**Background**

A start-up wants to automate the handling of small parts at electronics assembly benches, and needs its first machines in users' hands. It needs a mobile manipulator: a seven-axis robot arm with a vacuum gripper, on a cabinet that drives itself on wheels. The machine drives to a bench, stops, and moves parts between the bench and its own deck. Ten machines a year are planned.

**Goals**

- The arm carries 3 kg at its tool flange, tool included. The gripper lifts parts of 0.8 kg and moves them at 5 m/s².
- The first four joints reach 150°/s, the last three 180°/s.
- Parked 20 mm from a bench 900 mm high, it picks parts lying 400 mm in from the edge.
- The tool returns to a point within ±0.2 mm.
- It drives at 1 m/s and works for 3 hours on a charge.
- The deck is 800 to 1000 mm above the floor and takes a 400 × 300 mm tray.

**Constraints**

- Base and cabinet fit within 1000 × 700 mm in plan. The machine weighs at most 200 kg.
- It runs indoors, on dry, level floors with dips of up to 8 mm.
- People work around it without a fence. It must notice their legs on all sides, and they teach the arm by leading it by hand.
- A stop button is in reach from each long side. It stops arm and wheels, with the arm at rest within 0.5 s.
- If power fails, the tool sinks no more than 50 mm.
- The tool face is ISO 9409-1-50-4-M6.
- The start-up's arm controller rides inside: a 19-inch unit, two units high and 355 mm deep, fed with 230 V.
- The maker runs a small-series machine shop with sheet metal, welding and printing, and buys castings, forgings, mouldings, extrusions, gears, springs, circuit boards and coatings from outside.

## Design

**1. What the stretched arm asks of its joints**

The worst pose is the arm level and fully stretched. The 3 kg then sit about 0.93 m from the shoulder axis J2: 27 N·m. The arm beyond J2 is estimated at 11.8 kg with its centre 0.39 m out: 45 N·m. Together that is about 73 N·m.

Stopping from 150°/s in 0.3 s adds about 6 kg·m² × 8.7 rad/s² = 52 N·m, so J2 needs some 125 N·m for a moment.

| Joint | Static need | Drive, rated / peak |
|---|---|---|
| J1 | none; 52 N·m to stop | 87 / 150 N·m |
| J2 | 73 N·m | 87 / 150 N·m |
| J3, J4 | about 40 and 32 N·m | 87 / 150 N·m |
| J5, J6 | about 8 N·m | 12 / 36 N·m |
| J7 | near zero, load on its axis | 12 / 36 N·m |

Two drive sizes cover all seven joints. Seven matched sizes would save some mass, but ten machines a year would then need seven sets of parts and spares.

**2. Arm at one end of the deck, wheels in the middle**

The deck is 788 × 476 mm and the arm's foot about 225 mm long. A central arm would leave two strips of some 280 mm, too narrow even for the tray's 300 mm. With J1 243 mm off centre, about 565 mm stay free on one side.

Two driven wheels near mid-length turn the machine on the spot, and four casters carry it. Steered wheels would also move it sideways, but need two more drives, and the arm's reach makes up for small parking errors.

With all casters on one side trailing inward, the tipping line is 203 − 38 = 165 mm from the middle. Beside the sprung drive wheels, the casters carry some 150 × 9.81 − 580 = 890 N, and 890 N × 0.165 m = 147 N·m then holds the machine down, against some 49 N·m from the arm stretched sideways. A stop adds J2's 52 N·m and a side push of (11.8 × 0.39 + 3 × 0.93) × 8.7 = 64 N at J2, 1.24 m above the floor: up to 79 N·m. These don't all peak in one pose, so stability in a stop isn't shown yet. It has to be worked out over all poses, and the arm's speed capped where it fails.

**3. Wheels that follow the floor**

Wheels fixed to the chassis would hang free over an 8 mm dip, because the casters carry the machine. Each drive wheel therefore rides on a folded steel swing arm with 11 mm of travel each way.

The spring gives about 330 N at 100 mm from the pivot and the wheel stands at 130 mm: 254 N, plus the unit's weight, is about 290 N. At a friction of 0.6 the tyre slips near 11 N·m, so a 12 N·m gear motor uses all the grip there is. On average a caster carries (1619 − 580) / 4 = 260 N; it is rated for 100 kg.

**4. A closed cartridge in every joint**

- **Gear.** A planetary gear with 3 arcminutes of play would let the tool move 0.7 mm at 0.83 m. A 100:1 strain wave gear has almost none. The large motor gives 1.25 × 100 × 0.7 = 87.5 N·m and turns at 2500 rpm for 150°/s.
- **Bearing.** One crossed roller bearing, 50 × 80 × 13 mm in the large drive, takes tilting and thrust.
- **Touch.** An aluminium 7075 torque sensor joins the gear to the next link, so the arm feels a hand or a collision. Its four spokes are 8 × 6 mm. At 150 N·m each takes 1090 N, which gives about 93 MPa, and tilting adds to that; the spokes' fatigue life under both must be calculated before release.
- **Brake.** Without power a sprung bolt drops between the six spokes of a steel star on the motor shaft. The star is squeezed between bronze washers and slips at 2 × 290 N × 0.2 × 13 mm = 1.5 N·m, or 150 N·m at the joint. That holds the arm, yet spares the gear if the bolt stops a running motor.
- **Hollow shaft.** A fixed-to-output steel tube lines the shaft. The power cores and one signal cable pass through it from board to board, so no cable has to loop past a joint on the outside.

**5. Shells that clamp the cartridges**

The links are half shells of aluminium A356, with walls of 3.5 to 3.8 mm. Milling them from solid would turn most of each block into chips, and die-casting tools make no sense for ten or twenty of each a year. Sand casting needs only patterns and cores, and the seats are milled.

Ribs with 45° flanks wedge into a groove round each drive as the M4 closing screws draw the shells together, and two flats stop it from turning. Where a drive enters a barrel from one end, it is screwed to a flange and two dowels carry the torque.

**6. A cabinet round the controller**

Slotted 40 mm aluminium profile makes the frame, since it needs no welding and takes more fittings later. The controller lies on a shelf at mid-height. A 24 V, 50 Ah battery and a 1000 W inverter stand on the floor, where they keep the centre of mass low.

The deck is a milled 10 mm plate, 903 mm high. Two cross rails lie under the arm's end. Four M10 screws tie the cabinet to a welded steel base with its own 24 V, 40 Ah battery.

**7. Seeing legs all round**

Two 270° safety scanners hang at diagonal corners and look out through a slit 182 to 212 mm above the floor. The skirts step inward below the slit, and the cladding starts above it, at 215 mm. A depth camera looks ahead, and ultrasonic sensors look to the sides at the front.

**8. Gripper**

A 0.8 kg part lifted at 5 m/s² with a factor of two needs 0.8 × 14.8 × 2 = 24 N. A bellows cup with a lip 25 mm inside gives that at 0.5 bar of vacuum. Moved sideways at the same rate, with a friction of 0.5, the part keeps a factor of 1.5. An electric pump in the gripper's housing saves an air line through the arm.

**Making**

- Arm shells: sand-cast, milled, brushed, painted.
- Drive housings, hubs, shafts, sensors, adapter rings, tool flange: turned and drilled, some also milled.
- Clamp rings, brake stars, washers: laser-cut and tumbled.
- Arm caps, bumpers, grip, gripper housing: printed in PA12, with no tools.
- Base frame: S235 sheet and tube, cut, folded, welded, coated.
- Top cover: ABS formed over a tool, with 3° of draft. Skirts: ABS, cut and bent hot.
- Cabinet sheets and cladding: aluminium 5052, cut, then folded or rolled where needed.
- Bought: motors, gears, bearings, friction shims, encoders, brake magnets, batteries, scanners, casters, pump, cup, electronics.

**Assembly and service**

1. Build and test each drive cartridge on the bench.
2. Weld and coat the base. Fit wheels, battery, electronics, scanners and covers.
3. Bolt on the cabinet floor with its posts. Fit equipment from the bottom up, then the top frame, deck and cladding.
4. Lay the drives into the open shells or screw them into the barrels, from foot to wrist, plug in the cores, and close each link.
5. Bolt the arm to the deck with four M8 screws.
6. Test stops and brakes, then calibrate.

To change a joint's board, the link is opened, the plugs are pulled, and the cores through the shaft are taken out of theirs. Then one set screw frees the output encoder, and three more screws the board.

**Check against the brief**

| Target | Verdict |
|---|---|
| 3 kg at the flange | met by calculation: 73 of 87 N·m at J2 |
| 0.8 kg parts | met by calculation, at 0.5 bar; to be tested on real surfaces |
| 150 and 180°/s | met by the drives' ratings, but missed while a joint lowers the tool, where the cap below holds it slower; this stays open until the start-up is asked and accepts it, or gears and brakes are made strong enough to stop the tool within 50 mm from full speed |
| 400 mm over the bench | met: 800 mm from J1 with the cup pointing down, less 304 mm to the side and 20 mm gap, is 476 mm |
| ±0.2 mm | to be tested |
| 1 m/s | met: 1010°/s on 125 mm wheels is 1.1 m/s |
| 3 h on a charge | to be tested; at 80 % use, 768 Wh / 190 W = 4 h in the base and 960 Wh / 250 W = 3.8 h in the cabinet |
| Deck height and tray | met: 903 mm; dish and stud are unscrewed for the tray |
| 1000 × 700 mm | met: 892 × 609 mm over handle and latches |
| 200 kg | met by estimate: 165 kg |
| 8 mm dips | met: 11 mm of wheel travel |
| Legs seen all round | to be tested |
| No fence | not shown: the arm's contact forces, and the speed they allow near people, need a calculation to ISO/TS 15066 and then a measurement |
| Teaching by hand | to be tested |
| Stop buttons, 0.5 s | buttons met, at diagonal corners; 0.3 s to be tested |
| 50 mm sink | from rest, to be tested, with 32 mm by the sum: 60° / 100 = 0.6° a joint is 20 mm at the cup, and slipping stars add 73 / (150 − 73) × 0.6° = 0.6° or 9 mm at J2, 32 / (150 − 32) × 0.6° = 0.2° or 2 mm at J4, and 8 / (34 − 8) × 0.6° = 0.2° or 1 mm at J6, before gear friction and without the fall while the bolts drop, which still has to be added; missed if power fails at full speed |
| ISO tool face | met: four M6 on a 50 mm circle, 63 mm face, 31.5 mm recess, 6 mm pin |
| Controller inside, 230 V | met: 451 × 355 × 89 mm on a 690 × 476 mm shelf; its outputs of 600 + 48 W hang on a 1000 W inverter |
| Ten a year | met: patterns, core boxes and a few forms |

The brake stars have six spokes because three would let the cup sink 39 mm from rest, and 18 mm more as the star of J2 slips. To keep the sink within 50 mm on the move as well, the controller must cap the speed at which each joint lowers the tool, even while another joint lifts it. The cap has to be worked out and slows lowering and reaching out, and a test must show that the bolts still catch a running star.

The model that follows has neither this cap nor the cameras named below, and it can't be released until both are in.

Weak spots, accepted where no change is named:

- Charging is slow. Its 10 A breaker passes about 270 W, and the cabinet's charger gives its 50 Ah battery only 5 A, so 2160 Wh take at least 10 hours, and longer with the machine switched on.
- The screws of the gear cup hold by friction, and on bare faces with little to spare: 8 × 10 kN × 0.15 × 15 mm = 180 N·m against 150. A slip here would drop the arm past its brake, so diamond-coated friction shims, 0.1 mm thick, lie between cup, hub and sensor in both drive sizes; their grip has to be tested.
- The cores twist by up to 166° each way inside the joints. Their life must be tested.
- Obstacles above the scan plane are seen only ahead. Depth cameras must also watch the rear and both sides, and stop the wheels for a person leaning in; their fields of view have to be worked out.

design.py (build123d, millimetres) builds the pieces and their assembly, and ends with product, the parts list, where each made piece names the folder of its shop programs. Its other words: bodies: what moves as one, the first standing still; joins: how the copies of a body hold; joints: a tree, each at 0 in the pose drawn; flexible: thin and springy; stops: copies that meet at the end of a range; couples: gears, screws, belts and cables; rolls: how it runs on the floor; springs: their two ends; cables: drawn only; order: each copy with the way it comes from, and how far; show: about six seconds of the product at work; along: threaded on before the wire is fixed; yearly: how many are made in a year; spec: the ratings, loads, sizes and flows of such a product; drives: what moves each axis; tools: tool points with their payload. Part 1 of 5:

FILE: design.py
"""Mobile manipulator: a seven-axis arm with a vacuum gripper, on a cabinet, on a wheeled base."""

import math
from collections import defaultdict, namedtuple
from functools import cache
from types import SimpleNamespace

from build123d import *


UP = (Align.CENTER, Align.CENTER, Align.MIN)
DOWN = (Align.CENTER, Align.CENTER, Align.MAX)
CUT = Mode.SUBTRACT
FAR = 600  # reach of a cut that goes through everything
EDGE_BREAK = 0.3  # on cut edges that a hand meets

# ---------------------------------------------------------------- holes, turned outlines and folded sheet
PITCH = {2: 0.4, 3: 0.5, 4: 0.7, 5: 0.8, 6: 1, 8: 1.25, 10: 1.5, 12: 1.75}
CLEAR = {2: 2.4, 3: 3.4, 4: 4.5, 5: 5.5, 6: 6.6, 8: 9, 10: 11, 12: 13.5}
Drilling = namedtuple("Drilling", "kind d depth at way pitch")


def holes(kind, d, depth, spots, plane=Plane.XY, pitch=None):
    """Holes that go into `plane`: through, flat (-bottomed), reamed, sunk (for a countersunk head), tapped or tapped through."""
    return [Drilling(kind, d, depth, plane.from_local_coords((x, y, 0)), -plane.z_dir, pitch or PITCH.get(d)) for x, y in spots]


def drilled(drillings):
    """What these holes take away. A blind thread is drilled three pitches deeper."""
    solids = []
    for hole in drillings:
        outline = [(hole.d / 2, 0), (hole.d / 2, hole.depth), (0, hole.depth)]
        if hole.kind in ("tapped", "reamed"):
            core, floor = ((hole.d - hole.pitch) / 2, hole.depth + 3 * hole.pitch) if hole.kind == "tapped" else (hole.d / 2 - 0.1, hole.depth + 1)
            outline[2:] = [(core, hole.depth), (core, floor), (0, floor + core * math.tan(math.radians(20)))]
        if hole.kind == "sunk":
            outline = [(hole.d / 2, 0), (0, hole.d / 2)]
        face = Face(Wire.make_polygon([(r, 0, z) for r, z in [(0, 0), *outline]]))
        solids.append(Plane(hole.at, z_dir=hole.way).location * Solid.revolve(face, 360, Axis.Z))
    return solids


def level(z, facing=1):
    """The plane at that height, facing up or down."""
    return Plane((0, 0, z), x_dir=(1, 0, 0), z_dir=(0, 0, facing))


def radial(angle, radius, z):
    """A plane that faces outward from the z axis; its x runs along that axis."""
    way = Vector(1, 0, 0).rotate(Axis.Z, angle)
    return Plane(way * radius + (0, 0, z), x_dir=(0, 0, 1), z_dir=way)


def circle_of(radius, count, start=0):
    return [(radius * math.cos(a), radius * math.sin(a)) for a in (math.radians(start + 360 * k / count) for k in range(count))]


def on_tail(along, across, way):
    return tuple(Vector(along, across).rotate(Axis.Z, way))[:2]


def corners(x, y):
    return [(x, y), (-x, y), (-x, -y), (x, -y)]


def chamfered(*points):
    """An outline (radius, z); a third number is the chamfer on that corner."""
    out = []
    for k, point in enumerate(points):
        here = Vector(point[:2])
        for other in (points[k - 1], points[(k + 1) % len(points)]) if point[2:] else ():
            out.append(tuple(here + (Vector(other[:2]) - here).normalized() * point[2])[:2])
        out += [] if point[2:] else [point]
    return out


def turned(outline, drillings=()):
    with BuildPart() as piece:
        with BuildSketch(Plane.XZ):
            Polygon(*outline, align=None)
        revolve(axis=Axis.Z)
        for hole in drilled(drillings):
            add(hole, mode=CUT)
    return piece.part


def washer_outline(inner, outer, low, high, edge=0.3):
    return chamfered((inner, high, edge), (outer, high, edge), (outer, low, edge), (inner, low, edge))


def folded(points, thickness, radius):
    """The section of a folded sheet: the points are the corners of one face, and the sheet lies to their left."""
    line = [Vector(p) for p in points]
    left = [(b - a).normalized().rotate(Axis.Z, 90) for a, b in zip(line, line[1:])]
    other = [p + (m + n) * (thickness / (1 + m.dot(n))) for p, m, n in zip(line, [left[0], *left], [*left, left[-1]])]
    face = Face(Wire.make_polygon(line + other[::-1]))
    for k in range(1, len(line) - 1):
        inner, outer = (other[k], line[k]) if left[k - 1].cross(left[k]).Z > 0 else (line[k], other[k])
        for corner, r in ((inner, radius), (outer, radius + thickness)):
            face = face.fillet_2d(r, [face.vertices().sort_by_distance(corner)[0]])
    return face


def mirrored(shape):
    """The other hand of a piece."""
    with BuildPart() as other:
        add(shape)
        mirror(about=Plane.YZ, mode=Mode.REPLACE)
    return other.part


# ---------------------------------------------------------------- axes of the arm
ARM_X, DECK_Z = 243, 903
SHOULDER_HEIGHT, UPPER_ARM, FOREARM, FLANGE_REACH = 333, 316, 384, 107
ELBOW_OFFSET, WRIST_OFFSET = 82.5, 88
POSE = (-9, -36, 19.5, -166.5, 19.5, 131.5, 122)
LIMITS = ((-166, 166), (-101, 101), (-166, 166), (-176, -4), (-166, 166), (-1, 215), (-166, 166))
SHOULDER_TUBE = 193  # from J2 to the seams of J1 and J3
ELBOW_TUBE = UPPER_ARM - SHOULDER_TUBE  # from J4 to the seams of J3 and J5
FOREARM_TUBE = FOREARM - ELBOW_TUBE
FOOT_HEIGHT = SHOULDER_HEIGHT - SHOULDER_TUBE
WRIST_SEAM, WRIST_TUBE = 26, 51  # seam of J6 beside the forearm's axis; seam of J7 below J6
SEAM = 0.5  # each link ends this far short of a seam
WALL, COVER_WALL = 3.5, 3.8  # cast shells, and the elbow's cover
BIG, SLIM = 55, 45  # radii of the large and the small joints

# ---------------------------------------------------------------- skin of the arm
# A shell is a run of arches over its split plane: (x, y of one foot, x, y of the other, height, fullness).
# The rows are the control polygon of the surface. ROUND gives an ellipse, more a squarer arch.
ROUND = math.sqrt(0.5)
SHOULDER_ROWS = [
    (-55, -198, 55, -198, 55, ROUND), (-55, -180, 55, -180, 55, ROUND), (-55, -162, 55, -166, 55, ROUND),
    (-55, -140, 55, -152, 55, ROUND), (-55, -116, 61, -136, 55, ROUND), (-53, -94, 73, -120, 55, ROUND),
    (-36, -80, 87, -103, 54, ROUND), (-8, -73, 101, -85, 54, ROUND), (18, -70, 114, -64, 54, ROUND),
    (30, -66, 125, -38, 55, ROUND), (33, -60, 131, -8, 55, ROUND), (32, -56, 126, 26, 55, ROUND),
    (29, -55, 105, 50, 55, ROUND), (24, -55, 74, 55, 55, ROUND), (17, -55, 44, 55, 55, ROUND),
    (7, -55, 18, 55, 55, ROUND), (-5, -55, -5, 55, 55, ROUND)]
FOREARM_ROWS = [
    (-55, -266, 55, -266, 55, ROUND), (-55, -248, 55, -248, 55, ROUND), (-55, -230, 55, -232, 55, ROUND),
    (-55, -212, 55, -218, 55, ROUND), (-53, -192, 59, -202, 53, ROUND), (-28, -176, 67, -184, 46, ROUND),
    (8, -162, 75, -165, 38, 0.8), (38, -146, 83, -146, 31, 0.9), (53, -120, 92, -122, 28, 1), (57, -94, 101, -96, 27, 1),
    (60, -72, 111, -70, 28, 1), (63, -56, 121, -44, 40, 1.2), (63, -48, 126, -10, 48, 1.3), (60, -45, 127, 28, 49, 1.2),
    (56, -45, 118, 51, 47, 0.9), (50, -45, 85, 46, 45, ROUND), (42, -45, 60, 45, 45, ROUND),
    (32, -45, 39, 45, 45, ROUND), (21, -45, 21, 45, 45, ROUND)]
# the foot: (height above the deck, half width, depth of the front shell, depth of the rear shell, fullness of the rear)
FOOT_LEVELS = [(145, 55, 55, 55, ROUND), (134, 55, 55, 55, ROUND), (123, 55, 55, 55, ROUND), (112, 55, 55, 61, ROUND),
               (98, 56, 55, 80, 0.85), (82, 58, 56, 102, 1.1), (66, 61, 57, 126, 1.5), (48, 65, 60, 129, 1.7),
               (30, 69, 64, 131, 1.7), (12, 74, 68, 133, 1.7), (-5, 79, 73, 135, 1.7)]
FOOT_FRONT_ROWS = [(-w, z, w, z, front, ROUND) for z, w, front, rear, full in FOOT_LEVELS]
FOOT_REAR_ROWS = [(-w, z, w, z, rear, full) for z, w, front, rear, full in FOOT_LEVELS]
# A barrel and its neck are a stack of drop-shaped outlines: (z, radius, distance to the tail's centre, its radius).
ELBOW_TAIL, WRIST_TAIL = -43, 22  # the way the tail points
ELBOW_NECK = [(SEAM, 55, 84, 38), (22, 54.5, 80, 37.5), (44, 54, 67, 37), (66, 53.5, 42, 36)]
ELBOW_CAP = [(66, 53.5, 42, 36), (80, 52.5, 37, 35), (94, 47, 25, 33), (107, 37, 5, 33)]
WRIST_NECK = [(0, 46, 74, 45), (14, 45.6, 71, 44), (28, 45.2, 58, 41), (42, 44.5, 34, 36)]
WRIST_INNER_NECK = [(0, 46, 74, 45), (9, 45.7, 72, 44), (18, 45.4, 63, 41), (WRIST_SEAM - SEAM, 45, 46, 36)]
WRIST_CAP = [(42, 44.5, 34, 36), (48, 42.5, 32, 34), (53, 37.5, 29, 30), (57, 29, 26, 24)]
ELBOW_END, ELBOW_END_RADIUS, ELBOW_END_CROWN = 13, 28, 4  # the tube ends this far short of J4, crowned and with a round edge
WRIST_TOP, KEYPAD_TILT = 77, 7
WRIST_BULGE = [(SLIM, -WRIST_TUBE + 26), (46, 10), (44, 45), (39, 70), (33, 84)]  # (radius, y) along the J7 tube
KEYPAD_PLANE = Plane((WRIST_OFFSET, WRIST_TOP, 0), x_dir=(0, 0, 1), z_dir=Vector(0, 1, 0).rotate(Axis.Z, -KEYPAD_TILT))
OVERRUN = 5  # a body runs this far past its seam, where it is trimmed


def smoothed(rows):
    """Rows on the smooth curves of which the given ones are the control polygon."""
    beyond = lambda a, b: tuple(2 * u - v for u, v in zip(a, b))
    rows = [beyond(rows[0], rows[1]), *rows, beyond(rows[-1], rows[-2])]
    blend = lambda k, shares: tuple(sum(s * row[i] for s, row in zip(shares, rows[k:])) / sum(shares) for i in range(6))
    return [blend(k, shares) for k in range(len(rows) - 2) for shares in ((1, 4, 1), (1, 23, 23, 1))][:-1]


def inset(rows, by):
    """The rows of a surface that lies `by` inside."""
    out = []
    for k, (ax, ay, bx, by_, high, full) in enumerate(rows):
        before, after = rows[max(k - 1, 0)], rows[min(k + 1, len(rows) - 1)]
        across, feet = Vector(bx - ax, by_ - ay), []
        for i, way in ((0, 1), (2, -1)):
            normal = Vector(before[i + 1] - after[i + 1], after[i] - before[i]).normalized()
            feet.append(Vector(*rows[k][i:i + 2]) + normal * math.copysign(1, way * normal.dot(across)) * by)
        run = math.hypot(after[0] + after[2] - before[0] - before[2], after[1] + after[3] - before[1] - before[3]) / 2
        out.append((feet[0].X, feet[0].Y, feet[1].X, feet[1].Y, high - by * math.hypot(1, (after[4] - before[4]) / run), full))
    return out


def arch(ax, ay, bx, by, high, full, low):
    a, b = Vector(ax, ay, low), Vector(bx, by, low)
    rise, middle = Vector(0, 0, high - low), (a + b) / 2
    lean = (b - a).normalized() * high * 0.05 * min(full - ROUND, 0.5)  # draft on the sides of a square arch
    quarters = [Edge.make_bezier(*poles, weights=[1, full, 1]) for poles in ((a, a + rise + lean, middle + rise), (middle + rise, b + rise - lean, b))]
    return Wire([*quarters, Edge.make_line(b, a)])


def half_body(rows, wall=0.0):
    """Half of a link above its split plane; with a wall, the room inside it, which runs past the open faces."""
    rows = smoothed(rows)
    if wall:
        rows = inset(rows, wall)
        for end, near in ((0, 1), (-1, -2)):
            rows[end] = (*(u + (u - v) * 0.1 for u, v in zip(rows[end][:4], rows[near][:4])), *rows[end][4:])
    return Solid.make_loft([arch(*row, -0.5 - bool(wall) / 4) for row in rows]).split(Plane.XY.offset(-0.25 * bool(wall)))


def drop(z, radius, reach, tail, way):
    """An outline of two circles and their tangents."""
    angle = math.degrees(math.acos((radius - tail) / reach))
    spot = lambda centre, r, a: Vector(centre + r * math.cos(math.radians(a)), r * math.sin(math.radians(a)), z).rotate(Axis.Z, way)
    head, end = [spot(0, radius, a) for a in (angle, 180, -angle)], [spot(reach, tail, a) for a in (-angle, 0, angle)]
    return Wire([Edge.make_three_point_arc(*head), Edge.make_line(head[2], end[0]), Edge.make_three_point_arc(*end), Edge.make_line(end[2], head[0])])


def neck(levels, way, wall=0.0):
    """A barrel with its neck; with a wall, the room inside it, open at both ends."""
    last = len(levels) - 1
    slope = lambda k: (sum(levels[min(k + 1, last)][2:]) - sum(levels[max(k - 1, 0)][2:])) / (levels[min(k + 1, last)][0] - levels[max(k - 1, 0)][0])
    past = lambda k: bool(wall) * ((k == last) - (k == 0)) * 0.2
    return Solid.make_loft([drop(z + past(k), r - wall, max(reach - wall * (math.hypot(1, slope(k)) - 1), r - tail + 0.5), tail - wall, way)
                            for k, (z, r, reach, tail) in enumerate(levels)])


def tube_plane(x):
    """A sketch plane through a tube's axis, with the radius pointing away from the shell."""
    return Plane((x, 0, 0), x_dir=(0, 0, -1), z_dir=(1, 0, 0))


@cache
def elbow_tube(wall=0.0):
    """The elbow's tube, or the room in it."""
    with BuildPart() as tube:
        with BuildSketch(tube_plane(ELBOW_OFFSET)):
            low, top, r = -ELBOW_TUBE - OVERRUN - wall / 10, -ELBOW_END - wall, BIG - wall
            Polygon((0, low), (r, low), (r, top - ELBOW_END_CROWN), (10, top), (0, top), align=None)
            fillet(vertices().group_by(Axis.X)[-1].sort_by(Axis.Y)[-1], ELBOW_END_RADIUS - wall)
        revolve(axis=Axis((ELBOW_OFFSET, 0, 0), (0, 1, 0)))
    return tube.part


@cache
def wrist_tube(wall=0.0):
    """The tube round J7, or the room in it."""
    with BuildPart() as tube:
        with BuildSketch(tube_plane(WRIST_OFFSET)):
            with BuildLine():
                low, side = -WRIST_TUBE - OVERRUN - wall / 10, [(r - wall, y) for r, y in WRIST_BULGE]
                Spline(*side, tangents=((0, 1), (-0.6, 1)))
                Polyline(side[-1], (0, side[-1][1]), (0, low), (SLIM - wall, low), side[0])
            make_face()
        revolve(axis=Axis((WRIST_OFFSET, 0, 0), (0, 1, 0)))
        split(bisect_by=KEYPAD_PLANE.offset(-wall), keep=Keep.BOTTOM)
    return tube.part


def link_frames():
    """The frame of the foot and of each link, with z along its joint."""
    frames = [Pos(ARM_X, 0, DECK_Z) * Rot(0, 0, 180)]
    steps = [(0, SHOULDER_HEIGHT, 0), (0, 0, -90), (0, UPPER_ARM, 90), (ELBOW_OFFSET, 0, 90), (-ELBOW_OFFSET, FOREARM, -90), (0, 0, 90), (WRIST_OFFSET, 0, 90)]
    for (aside, along, twist), angle in zip(steps, POSE):
        frames.append(frames[-1] * Rot(twist, 0, 0) * Pos(aside, 0, along) * Rot(0, 0, angle))
    return frames


def frame(origin, x, z):
    return Plane(origin, x_dir=x, z_dir=z).location


LINK = link_frames()
# where the shells of each link lie: z is the way from the split plane into the first shell
FOOT_AT = LINK[0] * frame((0, 0, 0), (0, 1, 0), (1, 0, 0))
SHOULDER_AT = [LINK[1] * frame((0, 0, 0), (0, -1, 0), (-1, 0, 0)), LINK[2] * frame((0, 0, 0), (0, 0, 1), (-1, 0, 0))]
ELBOW_AT = [LINK[3] * frame((ELBOW_OFFSET, 0, 0), (-1, 0, 0), (0, 1, 0)), LINK[4] * frame((0, 0, 0), (-1, 0, 0), (0, 0, 1))]
FOREARM_AT = LINK[5] * frame((0, 0, 0), (0, 1, 0), (1, 0, 0))
WRIST_AT = LINK[6]
OTHER_HALF = Rot(0, 180, 0)

# ---------------------------------------------------------------- how a link grips a drive
# Housing and torque sensor each have a ring with a trapezoid groove and two flats. Ribs in the shells wedge into
# the groove, and the blocks that take the closing screws key on the flats. In a barrel the ring is screwed to a flange,
# and two dowels clock it and carry its torque.
GROOVE_DEPTH, GROOVE_ROOT, RIB_RELIEF, RIB_ARC = 1.8, 3, 0.4, 90  # flanks of 45 degrees
BLOCK_WIDTH, KEY_PLAY, PILOT_PLAY, BARREL_PLAY, RING_SCREWS = 12, 0.05, 0.02, 0.05, 6
CLOSING_HOLE, CLOSING_GRIP, NOTCH, NOTCH_RUN, BOSS = 5.6, 12, 8.4, 13, 13  # for an M4 screw and its sleeve nut
CLOSING_LENGTH, CLOSING_HEAD, CLOSING_WASHER = 20, 8, 1  # the screw's captive washer and the nut's head bear on 25 mm2 each
DOWEL, DOWEL_LENGTH, DOWEL_PLAY, DOWEL_ANGLES = 3, 8, 0.02, (60, 225)  # uneven, so that a ring fits one way only
BARREL_FLANGE, LEAD_IN = 5, 0.5
SQUEEZE, SQUEEZE_PAST, SQUEEZE_ASIDE = 0.15, 4, 8  # beside a ring the split faces are cut back, so that the screws draw the ribs into its groove


def gripped(skin, near, far):
    """Sizes of the rings in a link of that radius; they lie between near and far from the seam."""
    return dict(skin=skin, near=near, far=far, groove=(near + far) / 2, ring=skin - 4.5, flat=skin - 11, closing=skin - 6, ring_bolts=skin - 8.5)


# The two sizes of drive, in radii unless a name ends in _d
LARGE = SimpleNamespace(
    name="Large", **gripped(BIG, 11, 25), roller_bore=25, roller_outside=40, roller_width=13, roller_d=4.9, nose=48, clamp_bolts=44, clamp_screws=12, shim=31,
    gear_size=25, cup=31.6, cup_length=22, cup_boss=20, cup_boss_width=5, cup_bolts=15, cup_screw=5, cup_screws=8, spline=42.5, spline_width=10,
    spline_bolts=36.5, spline_screws=16, cam_seat=9.5, tube=6, stator=35, stack=18, winding=5, air_gap=25.5, rotor_bore=20, star_gap=1, lead_radius=29,
    cup_screw_length=40, nut_ring=7, pilot_wall=0.9, slip_spring=(0.5, 290), rated=87, peak=150, speed=150)
SMALL = SimpleNamespace(
    name="Small", **gripped(SLIM, 9, 21), roller_bore=20, roller_outside=32.5, roller_width=10, roller_d=4, nose=39.5, clamp_bolts=36, clamp_screws=6, shim=25,
    gear_size=17, cup=21.5, cup_length=17, cup_boss=13.6, cup_boss_width=4, cup_bolts=9.5, cup_screw=3, cup_screws=8, spline=30, spline_width=6.5,
    spline_bolts=27, spline_screws=6, cam_seat=7.5, tube=5, stator=25, stack=8, winding=4, air_gap=17.5, rotor_bore=13, star_gap=3, lead_radius=26.5,
    cup_screw_length=35, nut_ring=5, pilot_wall=1.2, slip_spring=(0.3, 65), rated=12, peak=36, speed=180)


def seat(x, y, heading):
    """A seam on the split plane; the frame's y points into the link."""
    return Pos(x, y) * Rot(0, 0, heading - 90)


def ring_spots(s):
    return circle_of(s.ring_bolts, RING_SCREWS, 30)


def dowel_spots(s):
    return [on_tail(s.ring_bolts, 0, angle) for angle in DOWEL_ANGLES]


def dowel_seats(s, face):
    """The dowels are pressed into these holes of a ring, to half their length."""
    return holes("reamed", DOWEL, DOWEL_LENGTH / 2, dowel_spots(s), face)


def dowel_holes(s, face, hand=1):
    """The holes of a flange, which slides onto the dowels."""
    return holes("reamed", DOWEL + DOWEL_PLAY, BARREL_FLANGE + 0.5, [(x, hand * y) for x, y in dowel_spots(s)], face)


def key_height(skin, flat):
    """Where a key block's face runs into the wall."""
    return math.sqrt((skin - COVER_WALL) ** 2 - (flat + KEY_PLAY) ** 2)


@cache
def grip(ring, flat, groove, skin, stock=0.0):
    """Wedge rib and key blocks of one seat, with `stock` on the faces that are machined."""
    root = ring - GROOVE_DEPTH
    half = lambda r: GROOVE_ROOT / 2 + r - root
    with BuildPart() as features:
        with BuildSketch(Plane.XY.rotated((0, -(90 - RIB_ARC / 2), 0))):
            tip, foot = root + RIB_RELIEF - stock, skin + 3
            narrow, wide = half(tip) + 0.9 * stock, half(foot)
            Polygon((tip, groove - narrow), (foot, groove - wide), (foot, groove + wide), (tip, groove + narrow), align=None)
        revolve(axis=Axis((0, 0, 0), (0, -1, 0)), revolution_arc=RIB_ARC)
        for side, align in ((1, Align.MIN), (-1, Align.MAX)):
            for extra, height in ((0, 0.7 * skin), (stock, key_height(skin, flat) + 1.5)):
                with Locations((side * (flat + KEY_PLAY - extra), groove, -2)):
                    Box(skin - flat, BLOCK_WIDTH, height, align=(align, Align.CENTER, Align.MIN))
    return features.part


# A link: its seats, the bosses for further closing screws with the way to the outside, and the height of its split plane.
Link = namedtuple("Link", "seats bosses split")
FOOT = Link([(LARGE, seat(0, FOOT_HEIGHT, -90))], [(-53, 78, 180), (53, 78, 0), (-67, 10, 180), (67, 10, 0)], 0)
FOOT_REAR = FOOT._replace(bosses=[])
SHOULDER = Link([(LARGE, seat(0, -SHOULDER_TUBE, 90)), (LARGE, seat(0, 0, 0))], [(-44, -97, 150), (109, 32, 40), (89, -89, -35)], 0)
ELBOW = Link([(LARGE, seat(ELBOW_OFFSET, -ELBOW_TUBE, 90))], [(ELBOW_OFFSET + 47, -44, 0)], SEAM)
ELBOW_COVER = ELBOW._replace(split=-SEAM)
FOREARM_LINK = Link([(LARGE, seat(0, -FOREARM_TUBE, 90)), (SMALL, seat(WRIST_SEAM, 0, 0))], [(-42, -196, 150), (63, -92, 175), (80, 39, 95)], 0)
WRIST = Link([(SMALL, seat(WRIST_OFFSET, -WRIST_TUBE, 90))], [(WRIST_OFFSET + 36, 48, 5), (50, 58, 112)], 0)


def notches(link):
    """Where the closing screws of a link stand; the notch for each head opens along its frame's x."""
    return ([at * Rot(0, 0, turn) * Pos(s.closing, side * s.groove) for s, at in link.seats for turn, side in ((180, -1), (0, 1))]
            + [Pos(x, y) * Rot(0, 0, heading) for x, y, heading in link.bosses])


def closings(link):
    return [tuple(at.position)[:2] for at in notches(link)]


def closing_holes(link):
    return holes("through", CLOSING_HOLE, CLOSING_GRIP + 1, [(x, -y) for x, y in closings(link)], level(-1, -1))


def slotted(at, width, low):
    with BuildPart() as slot:
        with BuildSketch(Plane(at).offset(low)):
            SlotCenterPoint((NOTCH_RUN / 2, 0), (0, 0), width)
        extrude(amount=3 * BIG)
    return slot.part


def furnished(room, link, stock=0.0):
    """The room of a shell less its ribs, blocks and screw bosses."""
    with BuildPart() as left:
        add(room)
        for s, at in link.seats:
            add(at * grip(s.ring, s.flat, s.groove, s.skin, stock), mode=CUT)
        for at in notches(link)[2 * len(link.seats):]:
            add(slotted(at, BOSS, -2), mode=CUT)
    return left.part


def shell_of(skin, room, link, drillings, *cuts):
    """A half shell: hollowed, trimmed at its seams and drilled."""
    with BuildPart() as shell:
        add(skin)
        add(furnished(room, link), mode=CUT)
        for s, at in link.seats:
            with Locations(at * Pos(0, SEAM, -2)):
                Box(2 * s.skin + 4, 2 * OVERRUN, s.skin + 4, align=(Align.CENTER, Align.MAX, Align.MIN), mode=CUT)
            with BuildSketch(Plane(at * Pos(0, 0, link.split + SQUEEZE))):
                RectangleRounded(2 * (s.skin + SQUEEZE_ASIDE), 2 * (s.far + SQUEEZE_PAST), 5)
                split(bisect_by=Plane.XZ, keep=Keep.BOTTOM)
            extrude(amount=-1, mode=CUT)
        for cut in (*cuts, *[slotted(at, NOTCH, CLOSING_GRIP) for at in notches(link)], *drilled(drillings)):
            add(cut, mode=CUT)
    return shell.part


# ---------------------------------------------------------------- foot
FOOT_FLANGE = [(95, 0), (92, 34), (62, 155)]  # half of its outline: (y, distance behind J1)
FOOT_FLANGE_HEIGHT, FOOT_FLANGE_DRAFT, FOOT_SPOT, FOOT_SPOT_D = 14, 1.2, 10, 15
FOOT_BOLTS = [(85, 16), (-85, 16), (46, 143), (-46, 143)]
FOOT_PANEL, FOOT_PAD = 63, 8
# sockets in the sides: (side, distance behind J1, height, thread, its pitch, spot face)
FOOT_SOCKETS = {"lamp near": (-1, 12, 40, 8, 1, 13), "lamp far": (1, 12, 40, 8, 1, 13), "stop": (-1, 36, 32, 12, 1, 18), "enable": (-1, 68, 35, 16, 1.5, 23),
                "network": (1, 50, 35, 16, 1.5, 23)}
FOOT_SOLE = Plane((0, 0, 0), x_dir=(1, 0, 0), z_dir=(0, 1, 0))
FOOT_CREASE, FOOT_PANEL_PROUD = Plane((0, 76, 0), z_dir=Vector(0, 1, 0).rotate(Axis.X, 11)), 1  # under this crease the rear shell stands proud
FOOT_LIGHT_SPAN, FOOT_LIGHT_WIDTH, FOOT_LIGHT_FRONT, FOOT_LIGHT_THICKNESS, FOOT_LIGHT_LEAD = (20, 68), 6, 5, 1.5, (44, 2.5)  # lead: height, hole


def foot_socket_plane(side, behind, height, out=FOOT_PANEL):
    return Plane((side * out, height, behind), x_dir=(0, 0, 1), z_dir=(side, 0, 0))


def foot_rear_holes():
    bolts = [(y, -behind) for y, behind in FOOT_BOLTS]
    found = closing_holes(FOOT_REAR) + holes("tapped", 4, 10, [(x, -y) for x, y, heading in FOOT.bosses], level(0, -1)) + holes("flat", FOOT_SPOT_D, 6, bolts, FOOT_SOLE.offset(FOOT_SPOT + 6))
    found += holes("through", CLEAR[8], FOOT_SPOT, bolts, FOOT_SOLE.offset(FOOT_SPOT))
    for side, behind, height, thread, pitch, spot in FOOT_SOCKETS.values():
        face = foot_socket_plane(side, behind, height)
        found += holes("flat", spot, 10, [(0, 0)], face.offset(10)) + holes("tapped through", thread, FOOT_PAD, [(0, 0)], face, pitch)
    return found


@cache
def foot_rear_skin():
    with BuildPart() as flange:
        with BuildSketch(FOOT_SOLE.offset(-OVERRUN - 1)):
            Polygon(*[(y, -back) for y, back in FOOT_FLANGE], *[(-y, -back) for y, back in FOOT_FLANGE[::-1]], align=None)
            fillet(vertices().group_by(Axis.Y)[0], 18)
            fillet(vertices().filter_by(lambda v: abs(v.Y + FOOT_FLANGE[1][1]) < 0.01), 60)
        extrude(amount=FOOT_FLANGE_HEIGHT + OVERRUN + 2, dir=(0, 1, 0))
        split(bisect_by=Plane((0, FOOT_FLANGE_HEIGHT, 0), z_dir=Vector(0, 1, 0).rotate(Axis.X, FOOT_FLANGE_DRAFT)), keep=Keep.BOTTOM)
        chamfer([e for e in faces().sort_by(Axis.Y)[-1].edges() if e.center().Z > 1], 2)
        add(half_body(FOOT_REAR_ROWS))
        add(half_body(FOOT_REAR_ROWS, -FOOT_PANEL_PROUD).split(Plane.XY).split(FOOT_CREASE, Keep.BOTTOM).split(FOOT_SOLE.offset(FOOT_FLANGE_HEIGHT / 2)))
    return flange.part


@cache
def foot_rear_room():
    with BuildPart() as room:
        add(half_body(FOOT_REAR_ROWS, WALL))
        for side, behind, height, thread, pitch, spot in FOOT_SOCKETS.values():
            with BuildSketch(foot_socket_plane(side, behind, height, FOOT_PANEL - FOOT_PAD)):
                Circle(spot / 2 + 2)
            extrude(amount=3 * FOOT_PAD, mode=CUT)
        for at in notches(FOOT)[2:]:
            add(slotted(at, BOSS - 2, -2).split(Plane.XY.offset(16), Keep.BOTTOM), mode=CUT)
    return room.part


def under_foot():
    return Solid.make_box(FAR, 20, FAR, Plane((-FAR / 2, -20, -10)))


def foot_light_holes():
    height, d = FOOT_LIGHT_LEAD
    return [hole for side in (-1, 1) for hole in holes("through", d, 2 * WALL + 2, [(0, 0)], foot_socket_plane(side, FOOT_LIGHT_FRONT, height, FOOT_PANEL + 5))]


@cache
def make_foot_front_shell():
    return shell_of(half_body(FOOT_FRONT_ROWS), half_body(FOOT_FRONT_ROWS, WALL), FOOT, closing_holes(FOOT) + foot_light_holes(), under_foot())


@cache
def make_foot_light(side):
    """A strip that is stuck to the front shell, beside the split."""
    low, high = FOOT_LIGHT_SPAN
    with BuildPart() as strip:
        with Locations((side * FOOT_PANEL, (low + high) / 2, FOOT_LIGHT_FRONT)):
            Box(BIG, high - low, FOOT_LIGHT_WIDTH)
        add(half_body(FOOT_FRONT_ROWS, -FOOT_LIGHT_THICKNESS), mode=Mode.INTERSECT)
        add(half_body(FOOT_FRONT_ROWS), mode=CUT)
    return strip.part


@cache
def make_foot_rear_shell():
    return shell_of(foot_rear_skin(), foot_rear_room(), FOOT_REAR, foot_rear_holes(), under_foot())


# ---------------------------------------------------------------- shoulder: links 1 and 2 are alike
@cache
def make_shoulder_shell_left():
    return shell_of(half_body(SHOULDER_ROWS), half_body(SHOULDER_ROWS, WALL), SHOULDER, closing_holes(SHOULDER))


def make_shoulder_shell_right():
    return mirrored(make_shoulder_shell_left())


# ---------------------------------------------------------------- elbow: links 3 and 4 are alike
ELBOW_TOP, ELBOW_ROOF, ELBOW_BORE, ELBOW_SWING = ELBOW_NECK[-1][0], 7, 50, 57.5
ELBOW_BLEND = 14  # fillet between neck and tube
CABLE_HOLE, CAP_WALL, CAP_SPIGOT, CAP_FOOT = 10, 2.5, 4, 3
DISC_RADIUS, DISC_CROWN, DISC_SCREW, DISC_BOSS, PILOT_HOLE = 35, 7, (-17, 13), 8, 2.3
ELBOW_CABLE_SPOT = on_tail(61, 0, ELBOW_TAIL)
ELBOW_CAP_SCREWS = [on_tail(58, side * 17, ELBOW_TAIL) for side in (-1, 1)]
CAP_WELL, CAP_WELL_SILL, CAP_WELL_SPLAY = 6.5, 85, 30  # above this sill a screw's well opens outward, so that its lip is blunt
CAP_VENT = (14, 11, 3)  # it goes through the wall, and stops short of the wells


def blended(tube, barrel, low, radius=0):
    """Tube and barrel as one body above the split plane."""
    with BuildPart() as body:
        add(half := tube.split(Plane.XY.offset(low)))
        add(barrel)
        if radius:
            fillet([e for e in new_edges(half, barrel, combined=body.part) if e.center().Z > low + 0.1], radius)
    return body.part


def elbow_barrel_bore(stock=0.0):
    s, flange = LARGE, LARGE.far + BARREL_FLANGE
    pilot, mouth = s.ring + BARREL_PLAY - stock, LEAD_IN * (not stock)
    return turned([(0, SEAM - 1), (pilot + mouth, SEAM - 1), *([(pilot + mouth, SEAM), (pilot, SEAM + mouth)] if mouth else []), (pilot, s.far - stock),
                   (s.flat - stock, s.far - stock), (s.flat - stock, flange + stock), (ELBOW_BORE - stock, flange + stock), (ELBOW_BORE - stock, ELBOW_TOP + 3), (0, ELBOW_TOP + 3)])


@cache
def elbow_skin():
    return blended(elbow_tube(), neck(ELBOW_NECK, ELBOW_TAIL), ELBOW.split, ELBOW_BLEND)


@cache
def elbow_room():
    with BuildPart() as room:
        add(neck(ELBOW_NECK, ELBOW_TAIL, WALL))
        split(bisect_by=Plane.XY.offset(SEAM + WALL))
        split(bisect_by=Plane.XY.offset(ELBOW_TOP - ELBOW_ROOF), keep=Keep.BOTTOM)
        add(elbow_tube(WALL).split(Plane.XY.offset(ELBOW.split - 0.25)))
        Cylinder(BIG - 0.5, 3 * ELBOW_TOP, mode=CUT)
    return room.part


def elbow_holes():
    return (closing_holes(ELBOW) + holes("through", CLEAR[3], BARREL_FLANGE, ring_spots(LARGE), level(LARGE.far + BARREL_FLANGE))
            + holes("through", CABLE_HOLE, ELBOW_ROOF + 1, [ELBOW_CABLE_SPOT], level(ELBOW_TOP)) + holes("tapped through", 3, ELBOW_ROOF + 1, ELBOW_CAP_SCREWS, level(ELBOW_TOP)))


def elbow_dowel_holes():
    return dowel_holes(LARGE, level(LARGE.far, -1), -1)


@cache
def make_elbow_shell():
    return shell_of(elbow_skin(), elbow_room(), ELBOW, elbow_holes() + elbow_dowel_holes(), elbow_barrel_bore())


@cache
def elbow_cover_body(wall=0.0):
    """The other half of the tube, scooped out for the barrel of the next link."""
    with BuildPart() as body:
        add(elbow_tube(wall).split(Plane.XY.offset(ELBOW_COVER.split - 0.25 * bool(wall))))
        with Locations((0, 0, -2)):
            Cone(ELBOW_SWING + wall, ELBOW_SWING + wall + 2, BIG + 5, align=UP, mode=CUT)
    return body.part


@cache
def make_elbow_cover():
    return mirrored(shell_of(elbow_cover_body(), elbow_cover_body(COVER_WALL), ELBOW_COVER, closing_holes(ELBOW_COVER)))


@cache
def make_elbow_cap():
    top = ELBOW_CAP[-1][0]
    with BuildPart() as cap:
        add(neck(ELBOW_CAP, ELBOW_TAIL))
        with BuildPart(mode=CUT):
            add(neck(ELBOW_CAP, ELBOW_TAIL, CAP_WALL + 1))
            split(bisect_by=Plane.XY.offset(ELBOW_TOP + CAP_FOOT))
            split(bisect_by=Plane.XY.offset(top - CAP_WALL), keep=Keep.BOTTOM)
            with Locations(*ELBOW_CAP_SCREWS):
                Cylinder(5, top, align=UP, mode=CUT)
            with Locations((*DISC_SCREW, top)):
                Cylinder(4, DISC_BOSS, align=DOWN, mode=CUT)
        with Locations((0, 0, ELBOW_TOP)):
            Cylinder(ELBOW_BORE - 0.3, CAP_SPIGOT, align=DOWN)
        Cylinder(ELBOW_BORE - 2.5, ELBOW_TOP + CAP_FOOT + 1, align=UP, mode=CUT)
        with BuildSketch(Plane.XY.offset(top - DISC_BOSS - 1)):  # the window, with a lug for the disc's screw
            Circle(DISC_RADIUS - 4)
            with Locations(Vector(DISC_SCREW) * 1.3):
                SlotCenterToCenter(14, 9, rotation=math.degrees(math.atan2(*DISC_SCREW[::-1])), mode=CUT)
            with Locations(DISC_SCREW):
                Circle(PILOT_HOLE / 2)
        extrude(amount=DISC_BOSS + 2, mode=CUT)
        for across in (-18, 0, 18):  # vents
            with Locations(Rot(0, 0, ELBOW_TAIL + across * 0.7) * Pos(73, 0, ELBOW_TOP + 6)):
                Box(*CAP_VENT, mode=CUT)
        add(drilled(holes("through", CABLE_HOLE + 2, CAP_FOOT + 1, [ELBOW_CABLE_SPOT], level(ELBOW_TOP + CAP_FOOT + 0.5))), mode=CUT)
        add(drilled(holes("through", CLEAR[3], CAP_FOOT + 1, ELBOW_CAP_SCREWS, level(ELBOW_TOP + CAP_FOOT + 0.5))), mode=CUT)
        add(drilled(holes("flat", CAP_WELL, top - ELBOW_TOP - CAP_FOOT, ELBOW_CAP_SCREWS, level(top))), mode=CUT)
        with Locations(*[Pos(*spot, CAP_WELL_SILL) * Rot(0, 0, ELBOW_TAIL + side * CAP_WELL_SPLAY) for side, spot in zip((-1, 1), ELBOW_CAP_SCREWS)]):
            Box(CAP_WELL, CAP_WELL, top - CAP_WELL_SILL, align=(Align.MIN, Align.CENTER, Align.MIN), mode=CUT)
    return cap.part


@cache
def make_elbow_disc():
    with BuildPart() as disc:
        with BuildSketch(Plane.XZ):
            with BuildLine():
                Polyline((0, DISC_CROWN), (0, DISC_CROWN - CAP_WALL), (14, DISC_CROWN - CAP_WALL - 0.5), (DISC_RADIUS - 6, 1), (DISC_RADIUS - 5, 0), (DISC_RADIUS, 0), (DISC_RADIUS, 1))
                TangentArc((0, DISC_CROWN), (DISC_RADIUS, 1), tangent=(1, 0))
            make_face()
        revolve(axis=Axis.Z)
        with Locations(DISC_SCREW):
            Cylinder(4.5, 3.5, align=UP)
        with PolarLocations(DISC_RADIUS - 5.8, 3, start_angle=90):
            Cylinder(1.5, 4)
        with Locations((*DISC_SCREW, DISC_CROWN)):
            CounterBoreHole(1.6, 3.1, DISC_CROWN - 2)
    return disc.part


# ---------------------------------------------------------------- forearm
BUMPER_HEAD, BUMPER_WAIST, BUMPER_END, BUMPER_LENGTH, BUMPER_THICKNESS, BUMPER_GAP = 51, 24, 31, 178, 4, 0.4
BUMPER_EDGE = Plane((101, 0, 0), z_dir=Vector(1, 0, 0).rotate(Axis.Z, -15))  # the bumper wraps round as far as this
BUMPER_TRIM, BUMPER_TRIM_AT = 28, (83, -34)  # this arc ends its rim bluntly where the head runs into the waist
PANEL_HEAD, PANEL_HALF, PANEL_END, PANEL_JOG = 35, 13, 174, (-66, -82, -122, -138, 2)
BUMPER_SCREWS, BUMPER_SEAT, PANEL_PLAY = [(-60, 20), (-176, 21)], 2.2, 0.2  # (y, z) of its screws, and their heads' height over the shell


@cache
def bumper_seats(side=1):
    """The shell's face under each screw of the bumper."""
    skin, on_side = half_body(FOREARM_ROWS), lambda v: Vector(v.X, v.Y, side * v.Z)
    found = [max(skin.find_intersection_points(Axis((0, y, z), (1, 0, 0))), key=lambda hit: hit[0].X) for y, z in BUMPER_SCREWS]
    return [Plane(on_side(point), z_dir=on_side(normal)) for point, normal in found]


def bumper_holes():
    return [hole for face in bumper_seats() for hole in holes("tapped through", 3, WALL + 1.5, [(0, 0)], face)]


@cache
def make_forearm_shell_left():
    return shell_of(half_body(FOREARM_ROWS), half_body(FOREARM_ROWS, WALL), FOREARM_LINK, closing_holes(FOREARM_LINK) + bumper_holes())


def make_forearm_shell_right():
    return mirrored(make_forearm_shell_left())


def panel_outline(play):
    a, b, c, d, narrow = PANEL_JOG
    with BuildSketch() as outline:
        Circle(PANEL_HEAD)
        Polygon((-20, 28), (-58, PANEL_HALF), (-PANEL_END, PANEL_HALF), (-PANEL_END, -PANEL_HALF), (d, -PANEL_HALF), (c, narrow), (b, narrow),
                (a, -PANEL_HALF), (-58, -PANEL_HALF), (-20, -28), align=None)
        with Locations((-PANEL_END, 0)):
            Circle(PANEL_HALF)
        if play:
            offset(amount=play, kind=Kind.INTERSECTION)
    return outline.sketch


def forearm_layer(outline, thickness):
    """A layer on the forearm's outer face, within that outline."""
    prism = extrude(Plane.YZ * outline, 3 * BIG, dir=(1, 0, 0)).split(BUMPER_EDGE)
    outer, inner = (half_body(FOREARM_ROWS, -by) for by in (thickness, BUMPER_GAP))
    halves = [(outer.split(Plane.XY) & side) - inner for side in (prism, prism.mirror(Plane.XY))]
    return (halves[0] + halves[1].mirror(Plane.XY)).solids().sort_by(SortBy.VOLUME)[-1]


@cache
def make_forearm_bumper():
    with BuildSketch() as outline:
        Circle(BUMPER_HEAD)
        side = [(-25, 43), (-72, BUMPER_WAIST), (-116, BUMPER_WAIST), (-BUMPER_LENGTH, BUMPER_END)]
        Polygon(*side, *[(y, -z) for y, z in side[::-1]], align=None)
        fillet(vertices().filter_by(lambda v: abs(abs(v.Y) - BUMPER_WAIST) < 0.01), 70)
        with Locations((-BUMPER_LENGTH, 0)):
            Circle(BUMPER_END)
        add(panel_outline(PANEL_PLAY), mode=CUT)
    layer = forearm_layer(outline.sketch, BUMPER_THICKNESS)
    pads = [face.location * Cylinder(3.5, 3) - half_body(FOREARM_ROWS) for face in bumper_seats()]
    with BuildPart() as bumper:
        add([layer, *pads, *[pad.mirror(Plane.XY) for pad in pads]])
        with Locations(BUMPER_TRIM_AT):
            Cylinder(BUMPER_TRIM, 3 * BUMPER_HEAD, rotation=(0, 0, 180), mode=CUT)
        for face in bumper_seats(1) + bumper_seats(-1):
            add(drilled(holes("flat", 6.2, 4, [(0, 0)], face.offset(BUMPER_SEAT + 4)) + holes("through", CLEAR[3], 4, [(0, 0)], face.offset(BUMPER_SEAT))), mode=CUT)
    return bumper.part


@cache
def make_forearm_panel():
    layer = forearm_layer(panel_outline(0), BUMPER_THICKNESS + 0.8)
    with BuildPart() as panel:
        add(layer)
    return panel.part


# ---------------------------------------------------------------- wrist
WRIST_ROOF, WRIST_WINDOW, WRIST_CAP_SCREWS = 5, 15, [on_tail(along, 0, WRIST_TAIL) for along in (-18, 42)]
WRIST_PLATE = (27, 25, 22)  # radius, reach and tail of the white plate
CLIP_WIDTH, CLIP_THICKNESS, CLIP_LENGTH, CLIP_BARB, CLIP_PLAY = 6, 1.2, 7, 0.7, 0.2
KEYPAD_RADIUS, KEYPAD_LEAD = 33, (0, 12)


def plate_clips():
    """Where the plate's four clips meet the wall of the cap's pocket; x points into that wall."""
    radius, reach, tail = WRIST_PLATE
    angle = math.degrees(math.acos((radius - tail - 2) / reach))
    return [Rot(0, 0, WRIST_TAIL + side * angle) * Pos(radius - 3, -side * along) for side in (-1, 1) for along in (4, reach - 4)]


def wrist_barrel_bore(stock=0.0):
    s, mouth = SMALL, WRIST_SEAM - SEAM
    pilot, lead, flange = s.ring + BARREL_PLAY - stock, LEAD_IN * (not stock), WRIST_SEAM - s.far + stock
    return turned([(0, -1), (s.flat - stock, -1), (s.flat - stock, flange), (pilot, flange), *([(pilot, mouth - lead), (pilot + lead, mouth)] if lead else []),
                   (pilot + lead, mouth + 3), (0, mouth + 3)])


@cache
def wrist_skin(inner):
    return blended(wrist_tube(), neck(WRIST_INNER_NECK if inner else WRIST_NECK, WRIST_TAIL), 0)


@cache
def wrist_room(inner):
    levels = WRIST_INNER_NECK if inner else WRIST_NECK
    with BuildPart() as room:
        add(neck(levels, WRIST_TAIL, WALL))
        split(bisect_by=Plane.XY.offset(levels[-1][0] - WRIST_ROOF), keep=Keep.BOTTOM)
        add(wrist_tube(WALL).split(Plane.XY.offset(-0.2)))
        if inner:
            Cylinder(SLIM - 0.5, 3 * SLIM, mode=CUT)
    return room.part


def wrist_holes(inner):
    if inner:
        return closing_holes(WRIST) + holes("through", CLEAR[3], BARREL_FLANGE + 1, ring_spots(SMALL), level(-1, -1)) + dowel_holes(SMALL, level(0, -1), -1)
    roof = level(WRIST_NECK[-1][0])
    return (closing_holes(WRIST) + holes("tapped through", 3, WRIST_ROOF, WRIST_CAP_SCREWS, roof) + holes("through", 2 * WRIST_WINDOW - 6, WRIST_ROOF, [on_tail(12, 0, WRIST_TAIL)], roof)
            + holes("through", 6, WALL + 2, [KEYPAD_LEAD[::-1]], KEYPAD_PLANE.offset(1)))


@cache
def make_wrist_shell():
    return mirrored(shell_of(wrist_skin(True), wrist_room(True), WRIST, wrist_holes(True), wrist_barrel_bore()))


@cache
def make_wrist_cover():
    return shell_of(wrist_skin(False), wrist_room(False), WRIST, wrist_holes(False))


@cache
def make_wrist_cap():
    low, top = WRIST_CAP[0][0], WRIST_CAP[-1][0]
    radius, reach, tail = WRIST_PLATE
    with BuildPart() as cap:
        add(neck(WRIST_CAP, WRIST_TAIL))
        add(Solid.extrude(Face(drop(low + CAP_FOOT, radius - 3, reach, tail - 1, WRIST_TAIL)), (0, 0, top)), mode=CUT)
        add(drilled(holes("through", 2 * WRIST_WINDOW, top, [on_tail(12, 0, WRIST_TAIL)], level(top))), mode=CUT)
        add(drilled(holes("through", CLEAR[3], top, WRIST_CAP_SCREWS, level(top))), mode=CUT)
        with Locations(*[at * Pos(0, 0, top - CLIP_LENGTH - CLIP_PLAY) for at in plate_clips()]):
            Box(2.5, CLIP_WIDTH + 2 * CLIP_PLAY, 4, align=DOWN, mode=CUT)
    return cap.part


@cache
def make_wrist_plate():
    radius, reach, tail = WRIST_PLATE
    with BuildPart() as plate:
        add(Solid.extrude(Face(drop(0, radius, reach, tail + 1, WRIST_TAIL)), (0, 0, CAP_WALL)))
        fillet(faces().sort_by(Axis.Z)[-1].edges(), 2)
        front, back, neck_end = -CLIP_PLAY, -CLIP_PLAY - CLIP_THICKNESS, -CLIP_LENGTH
        with BuildSketch(*[at * Plane.XZ.location for at in plate_clips()]):  # the barbs let go at 45 degrees
            Polygon((front, 0), (back, 0), (back, neck_end - 3.5), (front - 0.3, neck_end - 3.5), (CLIP_BARB, neck_end - 1.3),
                    (CLIP_BARB, neck_end - CLIP_BARB - CLIP_PLAY), (front, neck_end), align=None)
        extrude(amount=CLIP_WIDTH / 2, both=True)
    return plate.part


def make_keypad():
    with BuildPart() as pad:
        Cylinder(KEYPAD_RADIUS, 3, align=UP)
        fillet(edges().sort_by(Axis.Z)[-1], 2)
        with BuildSketch(Plane.XY.offset(3)):
            Circle(5)
            with PolarLocations(11, 4):
                Circle(3.5)
            with PolarLocations(23, 4, start_angle=45):
                Circle(5)
        extrude(amount=0.6)
    return pad.part


# ---------------------------------------------------------------- the drives
# A drive's z runs from its motor to its output, and z = 0 is the seam between the two links.
RATIO = 100
# The screws of a drive are class 12.9 and set with threadlocker: those of the cup carry the peak torque by friction.
CLAMP_THICKNESS, SENSOR_WEB, SPOKE, SPOKES = 3, 6, 8, 4
CLAMP_GAP = 0.2  # the outer ring of the roller bearing stands this proud, so that the clamp ring bears on it
SHIM = 0.5  # picked 0.05 thicker than its gap, so that the sensor clamps the inner ring
FRICTION_SHIM = 0.1  # diamond-coated, on both faces of the hub that carry the torque
PILOT_LIP, GLUE, SHAFT_FLAT = 2.5, 0.025, 0.8
BALL_BORE, BALL_OUTSIDE, BALL_WIDTH, BALL_SHOULDER, BALL_LIP = 10, 16, 7, 11.8, 14.5  # sealed bearing 6804, in radii
# The 6804 is the fixed bearing. It lies between a lip and a retaining ring, and takes the wave generator's thrust both ways
RETAINER, RETAINER_BORE, RETAINER_ROOT, RETAINER_GROOVE = 1.15, 13.6, 16.85, 1.3  # groove of DIN 472, 32 x 1.2; the ring has no lugs to rub on the inner ring
RETAINER_PLAY, BEARING_BOSS, BEARING_BOSS_HEIGHT, ROTOR_COLLAR = 0.05, 18, 2.5, 1
REAR_OUTSIDE, REAR_WIDTH, REAR_LIP = 13.5, 4, 12.3  # sealed bearing 6704, in radii
WAVE_SPRING, PLATE_THICKNESS, PLATE_SPIGOT, ROTOR_OVERHANG = 0.8, 6, 1.5, 2
STAR_HUB, STAR_REACH, STAR_THICKNESS, STAR_SPOKES, BOLT_CIRCLE, BOLT = 15, 23.5, 1.5, 6, 20.5, 4
# The star can slip on the shaft. A wave spring squeezes it between two keyed bronze washers, which hold 1.5 N m in the large drive
# and 0.34 in the small: more than the rated torque asks, and no more than the gear bears when the bolt stops a running rotor.
STAR_SEAT, STAR_PLAY, SLIP_WASHER, SLIP_SPRING, SLIP_SPRING_FREE, SLIP_SPRING_BITE = 11, 0.1, 0.5, 1.2, 1.6, 0.1
CIRCLIP, CIRCLIP_ROOT, CIRCLIP_GROOVE, CIRCLIP_LAND = 1.2, 10.5, 1.3, 1.5  # DIN 471, 22 x 1.2
MAGNET_D, MAGNET_LENGTH, MAGNET_THREAD, MAGNET_PITCH, MAGNET_NOSE = 11, 12, 7, 0.75, PLATE_THICKNESS + 3.6  # its nose guides the bolt up to the star
SEAL_HEIGHT, SEAL_WIDTH, SEAL_LIP = 2, 3, 0.15  # a lip seal between rotor shaft and cable tube keeps the gear's grease from the board
# Each encoder ring has two tracks of 32 and 31 pole pairs, 1.28 mm a pole. Such a field dies away within 2 mm, so a reader sees only its own ring.
ENCODER_RADIUS, ENCODER_RING, ENCODER_GAP, ENCODER_CUP, READER_RADIUS, READER_HEIGHT = 14.5, 1, 1.3, 1.7, 11.2, 0.9  # the gap is to the board
ENCODER_HUB, ENCODER_HUB_WALL, ENCODER_HUB_LIP, TUBE_BORE = 5, 4, 0.8, 1
BOARD_RADIUS, BOARD_BORE, BOARD_THICKNESS, BOARD_BOLTS, STANDOFF, STANDOFF_STUD = 32.5, 7, 1.6, 28, 5, 4
PLUG_SIZE, PLUG_IN, PLUG_OUT = (9, 11, 12), (48, 24), (180, 19.5)  # bus plugs: angle and radius
MOTOR_PLUG, MOTOR_HEADER, MOTOR_PINS = (7, 14, 3.6), (3.6, 1.3), -29.7  # under the board
BRAKE_PAD, GAUGE_PAD, SPARE_PAD = (14, -13.5), (3, -18.5), (-1, 20.5)  # where the thin leads plug into the board
BUNDLE = 5.5  # across the cores that pass a joint
SPLINE_SCREW, SPLINE_GRIP, LEAD_HOLE = 20, 14.5, 5
SPLINE_COUNTERBORE = 6.2

for s in (LARGE, SMALL):
    s.roller_top = s.near - 6
    s.roller_low = s.roller_top - s.roller_width
    s.hub_radius, s.hub_top, s.hub_low = s.roller_bore + 3.5, s.roller_top - 2, s.roller_low - 3
    s.cup_face = s.hub_low + 1.5
    s.spline_top = s.cup_face - s.cup_length
    s.motor_face = s.spline_top - s.spline_width
    s.front_bearing = s.motor_face - 1.5 - BALL_WIDTH
    s.retainer_low, s.boss_face = s.front_bearing - RETAINER_PLAY - RETAINER, s.front_bearing - BEARING_BOSS_HEIGHT
    s.stack_top = s.front_bearing - 1 - s.winding
    s.stack_low = s.stack_top - s.stack
    s.star_top = s.stack_low - ROTOR_OVERHANG - s.star_gap
    s.slip_spring_top = s.star_top - STAR_THICKNESS - SLIP_WASHER
    s.circlip_low = s.slip_spring_top - SLIP_SPRING - CIRCLIP
    s.plate_face = s.circlip_low - CIRCLIP_LAND
    s.motor_end, s.plate_back = s.plate_face - PLATE_SPIGOT, s.plate_face - PLATE_THICKNESS
    s.board = s.plate_back - STANDOFF
    s.shaft_end, s.hub_face = s.plate_back - 0.5 - ENCODER_CUP, s.board - BOARD_THICKNESS - ENCODER_GAP - ENCODER_RING
    s.tube_end, s.web = s.hub_face - ENCODER_HUB + ENCODER_HUB_LIP, s.near + SENSOR_WEB
    s.motor_radius, s.recess = s.stator + 6, s.flat - 3.5
    s.winding_room = s.stator - 1
    s.nose_top, s.shaft_top = s.roller_top - CLAMP_GAP, s.spline_top - 0.5
    s.clamp_spots, s.cup_spots = circle_of(s.clamp_bolts, s.clamp_screws), circle_of(s.cup_bolts, s.cup_screws)
    s.spline_spots, s.plate_spots = circle_of(s.spline_bolts, s.spline_screws), circle_of(s.stator + 3, 3, 30)
STANDOFF_SPOTS = circle_of(BOARD_BOLTS, 3, 90)


def grooved(s, z):
    """The ring's groove, from top to bottom."""
    mouth, root = GROOVE_ROOT / 2 + GROOVE_DEPTH, s.ring - GROOVE_DEPTH
    return [(s.ring, z + mouth), (root, z + GROOVE_ROOT / 2), (root, z - GROOVE_ROOT / 2), (s.ring, z - mouth)]


def with_flats(body, s, low, high, windows=None):
    with BuildPart() as piece:
        add(body)
        with Locations(*[(side * (s.flat + 5), 0, low) for side in (-1, 1)]):
            Box(10, 2 * s.ring, high - low, align=UP, mode=CUT)
        if windows:
            extrude(Plane.XY.offset(low) * windows, high - low, mode=CUT)
    return piece.part


def gear_housing_outline(s):
    seat_radius, shoulder, body, end = s.roller_outside + 0.005, s.roller_outside - 4, s.spline + s.pilot_wall, s.spline_top - PILOT_LIP
    return chamfered((seat_radius, s.nose_top, 0.5), (s.nose, s.nose_top, 0.5), (s.nose, -s.near), (s.ring, -s.near, 0.5), *grooved(s, -s.groove), (s.ring, -s.far, 0.5),
                     (body, -s.far), (body, end), (s.spline + PILOT_PLAY, end, 0.3), (s.spline + PILOT_PLAY, s.spline_top), (s.cup + 1, s.spline_top), (s.cup + 1, s.roller_low - 4),
                     (shoulder, s.roller_low - 4), (shoulder, s.roller_low), (seat_radius, s.roller_low))


def gear_housing_holes(s):
    head = s.motor_face + SPLINE_GRIP
    return (holes("tapped", 3, 6, s.clamp_spots, level(s.nose_top)) + holes("flat", SPLINE_COUNTERBORE, s.roller_low - head, s.spline_spots, level(s.roller_low))
            + holes("through", CLEAR[3], head - s.spline_top, s.spline_spots, level(head)) + holes("tapped", 3, 6, ring_spots(s), level(-s.far, -1))
            + dowel_seats(s, level(-s.far, -1)))


def make_gear_housing(s):
    return with_flats(turned(gear_housing_outline(s), gear_housing_holes(s)), s, -s.far, 0.5 - s.near)


def make_clamp_ring(s):
    with BuildPart() as ring:
        with BuildSketch(Plane.XY.offset(s.roller_top)):
            Circle(s.nose)
            Circle(s.roller_outside - 4, mode=CUT)
            with Locations(*s.clamp_spots):
                Circle(CLEAR[3] / 2, mode=CUT)
        extrude(amount=CLAMP_THICKNESS)
    return ring.part


def output_hub_outline(s):
    bore, journal = s.tube + GLUE, s.roller_bore - 0.005
    return chamfered((bore, s.hub_top, 0.3), (journal, s.hub_top, 0.5), (journal, s.roller_low), (s.hub_radius, s.roller_low), (s.hub_radius, s.hub_low, 0.3),
                     (s.cup_boss + PILOT_PLAY, s.hub_low, 0.3), (s.cup_boss + PILOT_PLAY, s.cup_face + FRICTION_SHIM), (bore, s.cup_face + FRICTION_SHIM))


def output_hub_holes(s):
    return holes("through", CLEAR[s.cup_screw], s.hub_top - s.cup_face, s.cup_spots, level(s.hub_top))


def make_output_hub(s):
    return turned(output_hub_outline(s), output_hub_holes(s))


def nut_ring_outline(s):
    top = s.cup_face - s.cup_boss_width
    return washer_outline(s.cup_bolts - s.cup_screw - 0.5, s.cup_boss, top - s.nut_ring, top)


def nut_ring_holes(s):
    return holes("tapped through", s.cup_screw, s.nut_ring, s.cup_spots, level(s.cup_face - s.cup_boss_width))


def make_nut_ring(s):
    return turned(nut_ring_outline(s), nut_ring_holes(s))


def sensor_outline(s):
    bore, journal = s.tube - TUBE_BORE, s.roller_bore - 0.01
    return chamfered((bore, s.web, 0.5), (s.recess, s.web), (s.recess, s.far, 0.5), (s.ring, s.far, 0.5), *grooved(s, s.groove), (s.ring, s.near, 0.5), (s.hub_radius, s.near),
                     (s.hub_radius, s.roller_top + SHIM), (journal, s.roller_top + SHIM), (journal, s.hub_top + FRICTION_SHIM, 0.5), (bore, s.hub_top + FRICTION_SHIM, 0.3))


def sensor_holes(s):
    return holes("through", CLEAR[s.cup_screw], s.web - s.hub_top, s.cup_spots, level(s.web)) + holes("tapped", 3, 6, ring_spots(s), level(s.far)) + dowel_seats(s, level(s.far))


def window_sizes(s):
    """Inner and outer radius of the sensor's windows, and the angle between the centres of their ends."""
    inner, outer = s.hub_radius + 0.5, s.recess - 0.5
    return inner, outer, math.degrees(2 * (SPOKE + outer - inner) / (inner + outer))


def sensor_windows(s):
    """Four arc slots, which leave the spokes that carry the gauges."""
    inner, outer, gap = window_sizes(s)
    middle, width = (inner + outer) / 2, outer - inner
    with BuildSketch() as windows:
        for k in range(SPOKES):
            SlotArc(Edge.make_circle(middle, start_angle=90 * k + gap / 2, end_angle=90 * (k + 1) - gap / 2), width)
    return windows.sketch


def make_torque_sensor(s):
    return with_flats(turned(sensor_outline(s), sensor_holes(s)), s, s.near, s.far, sensor_windows(s))
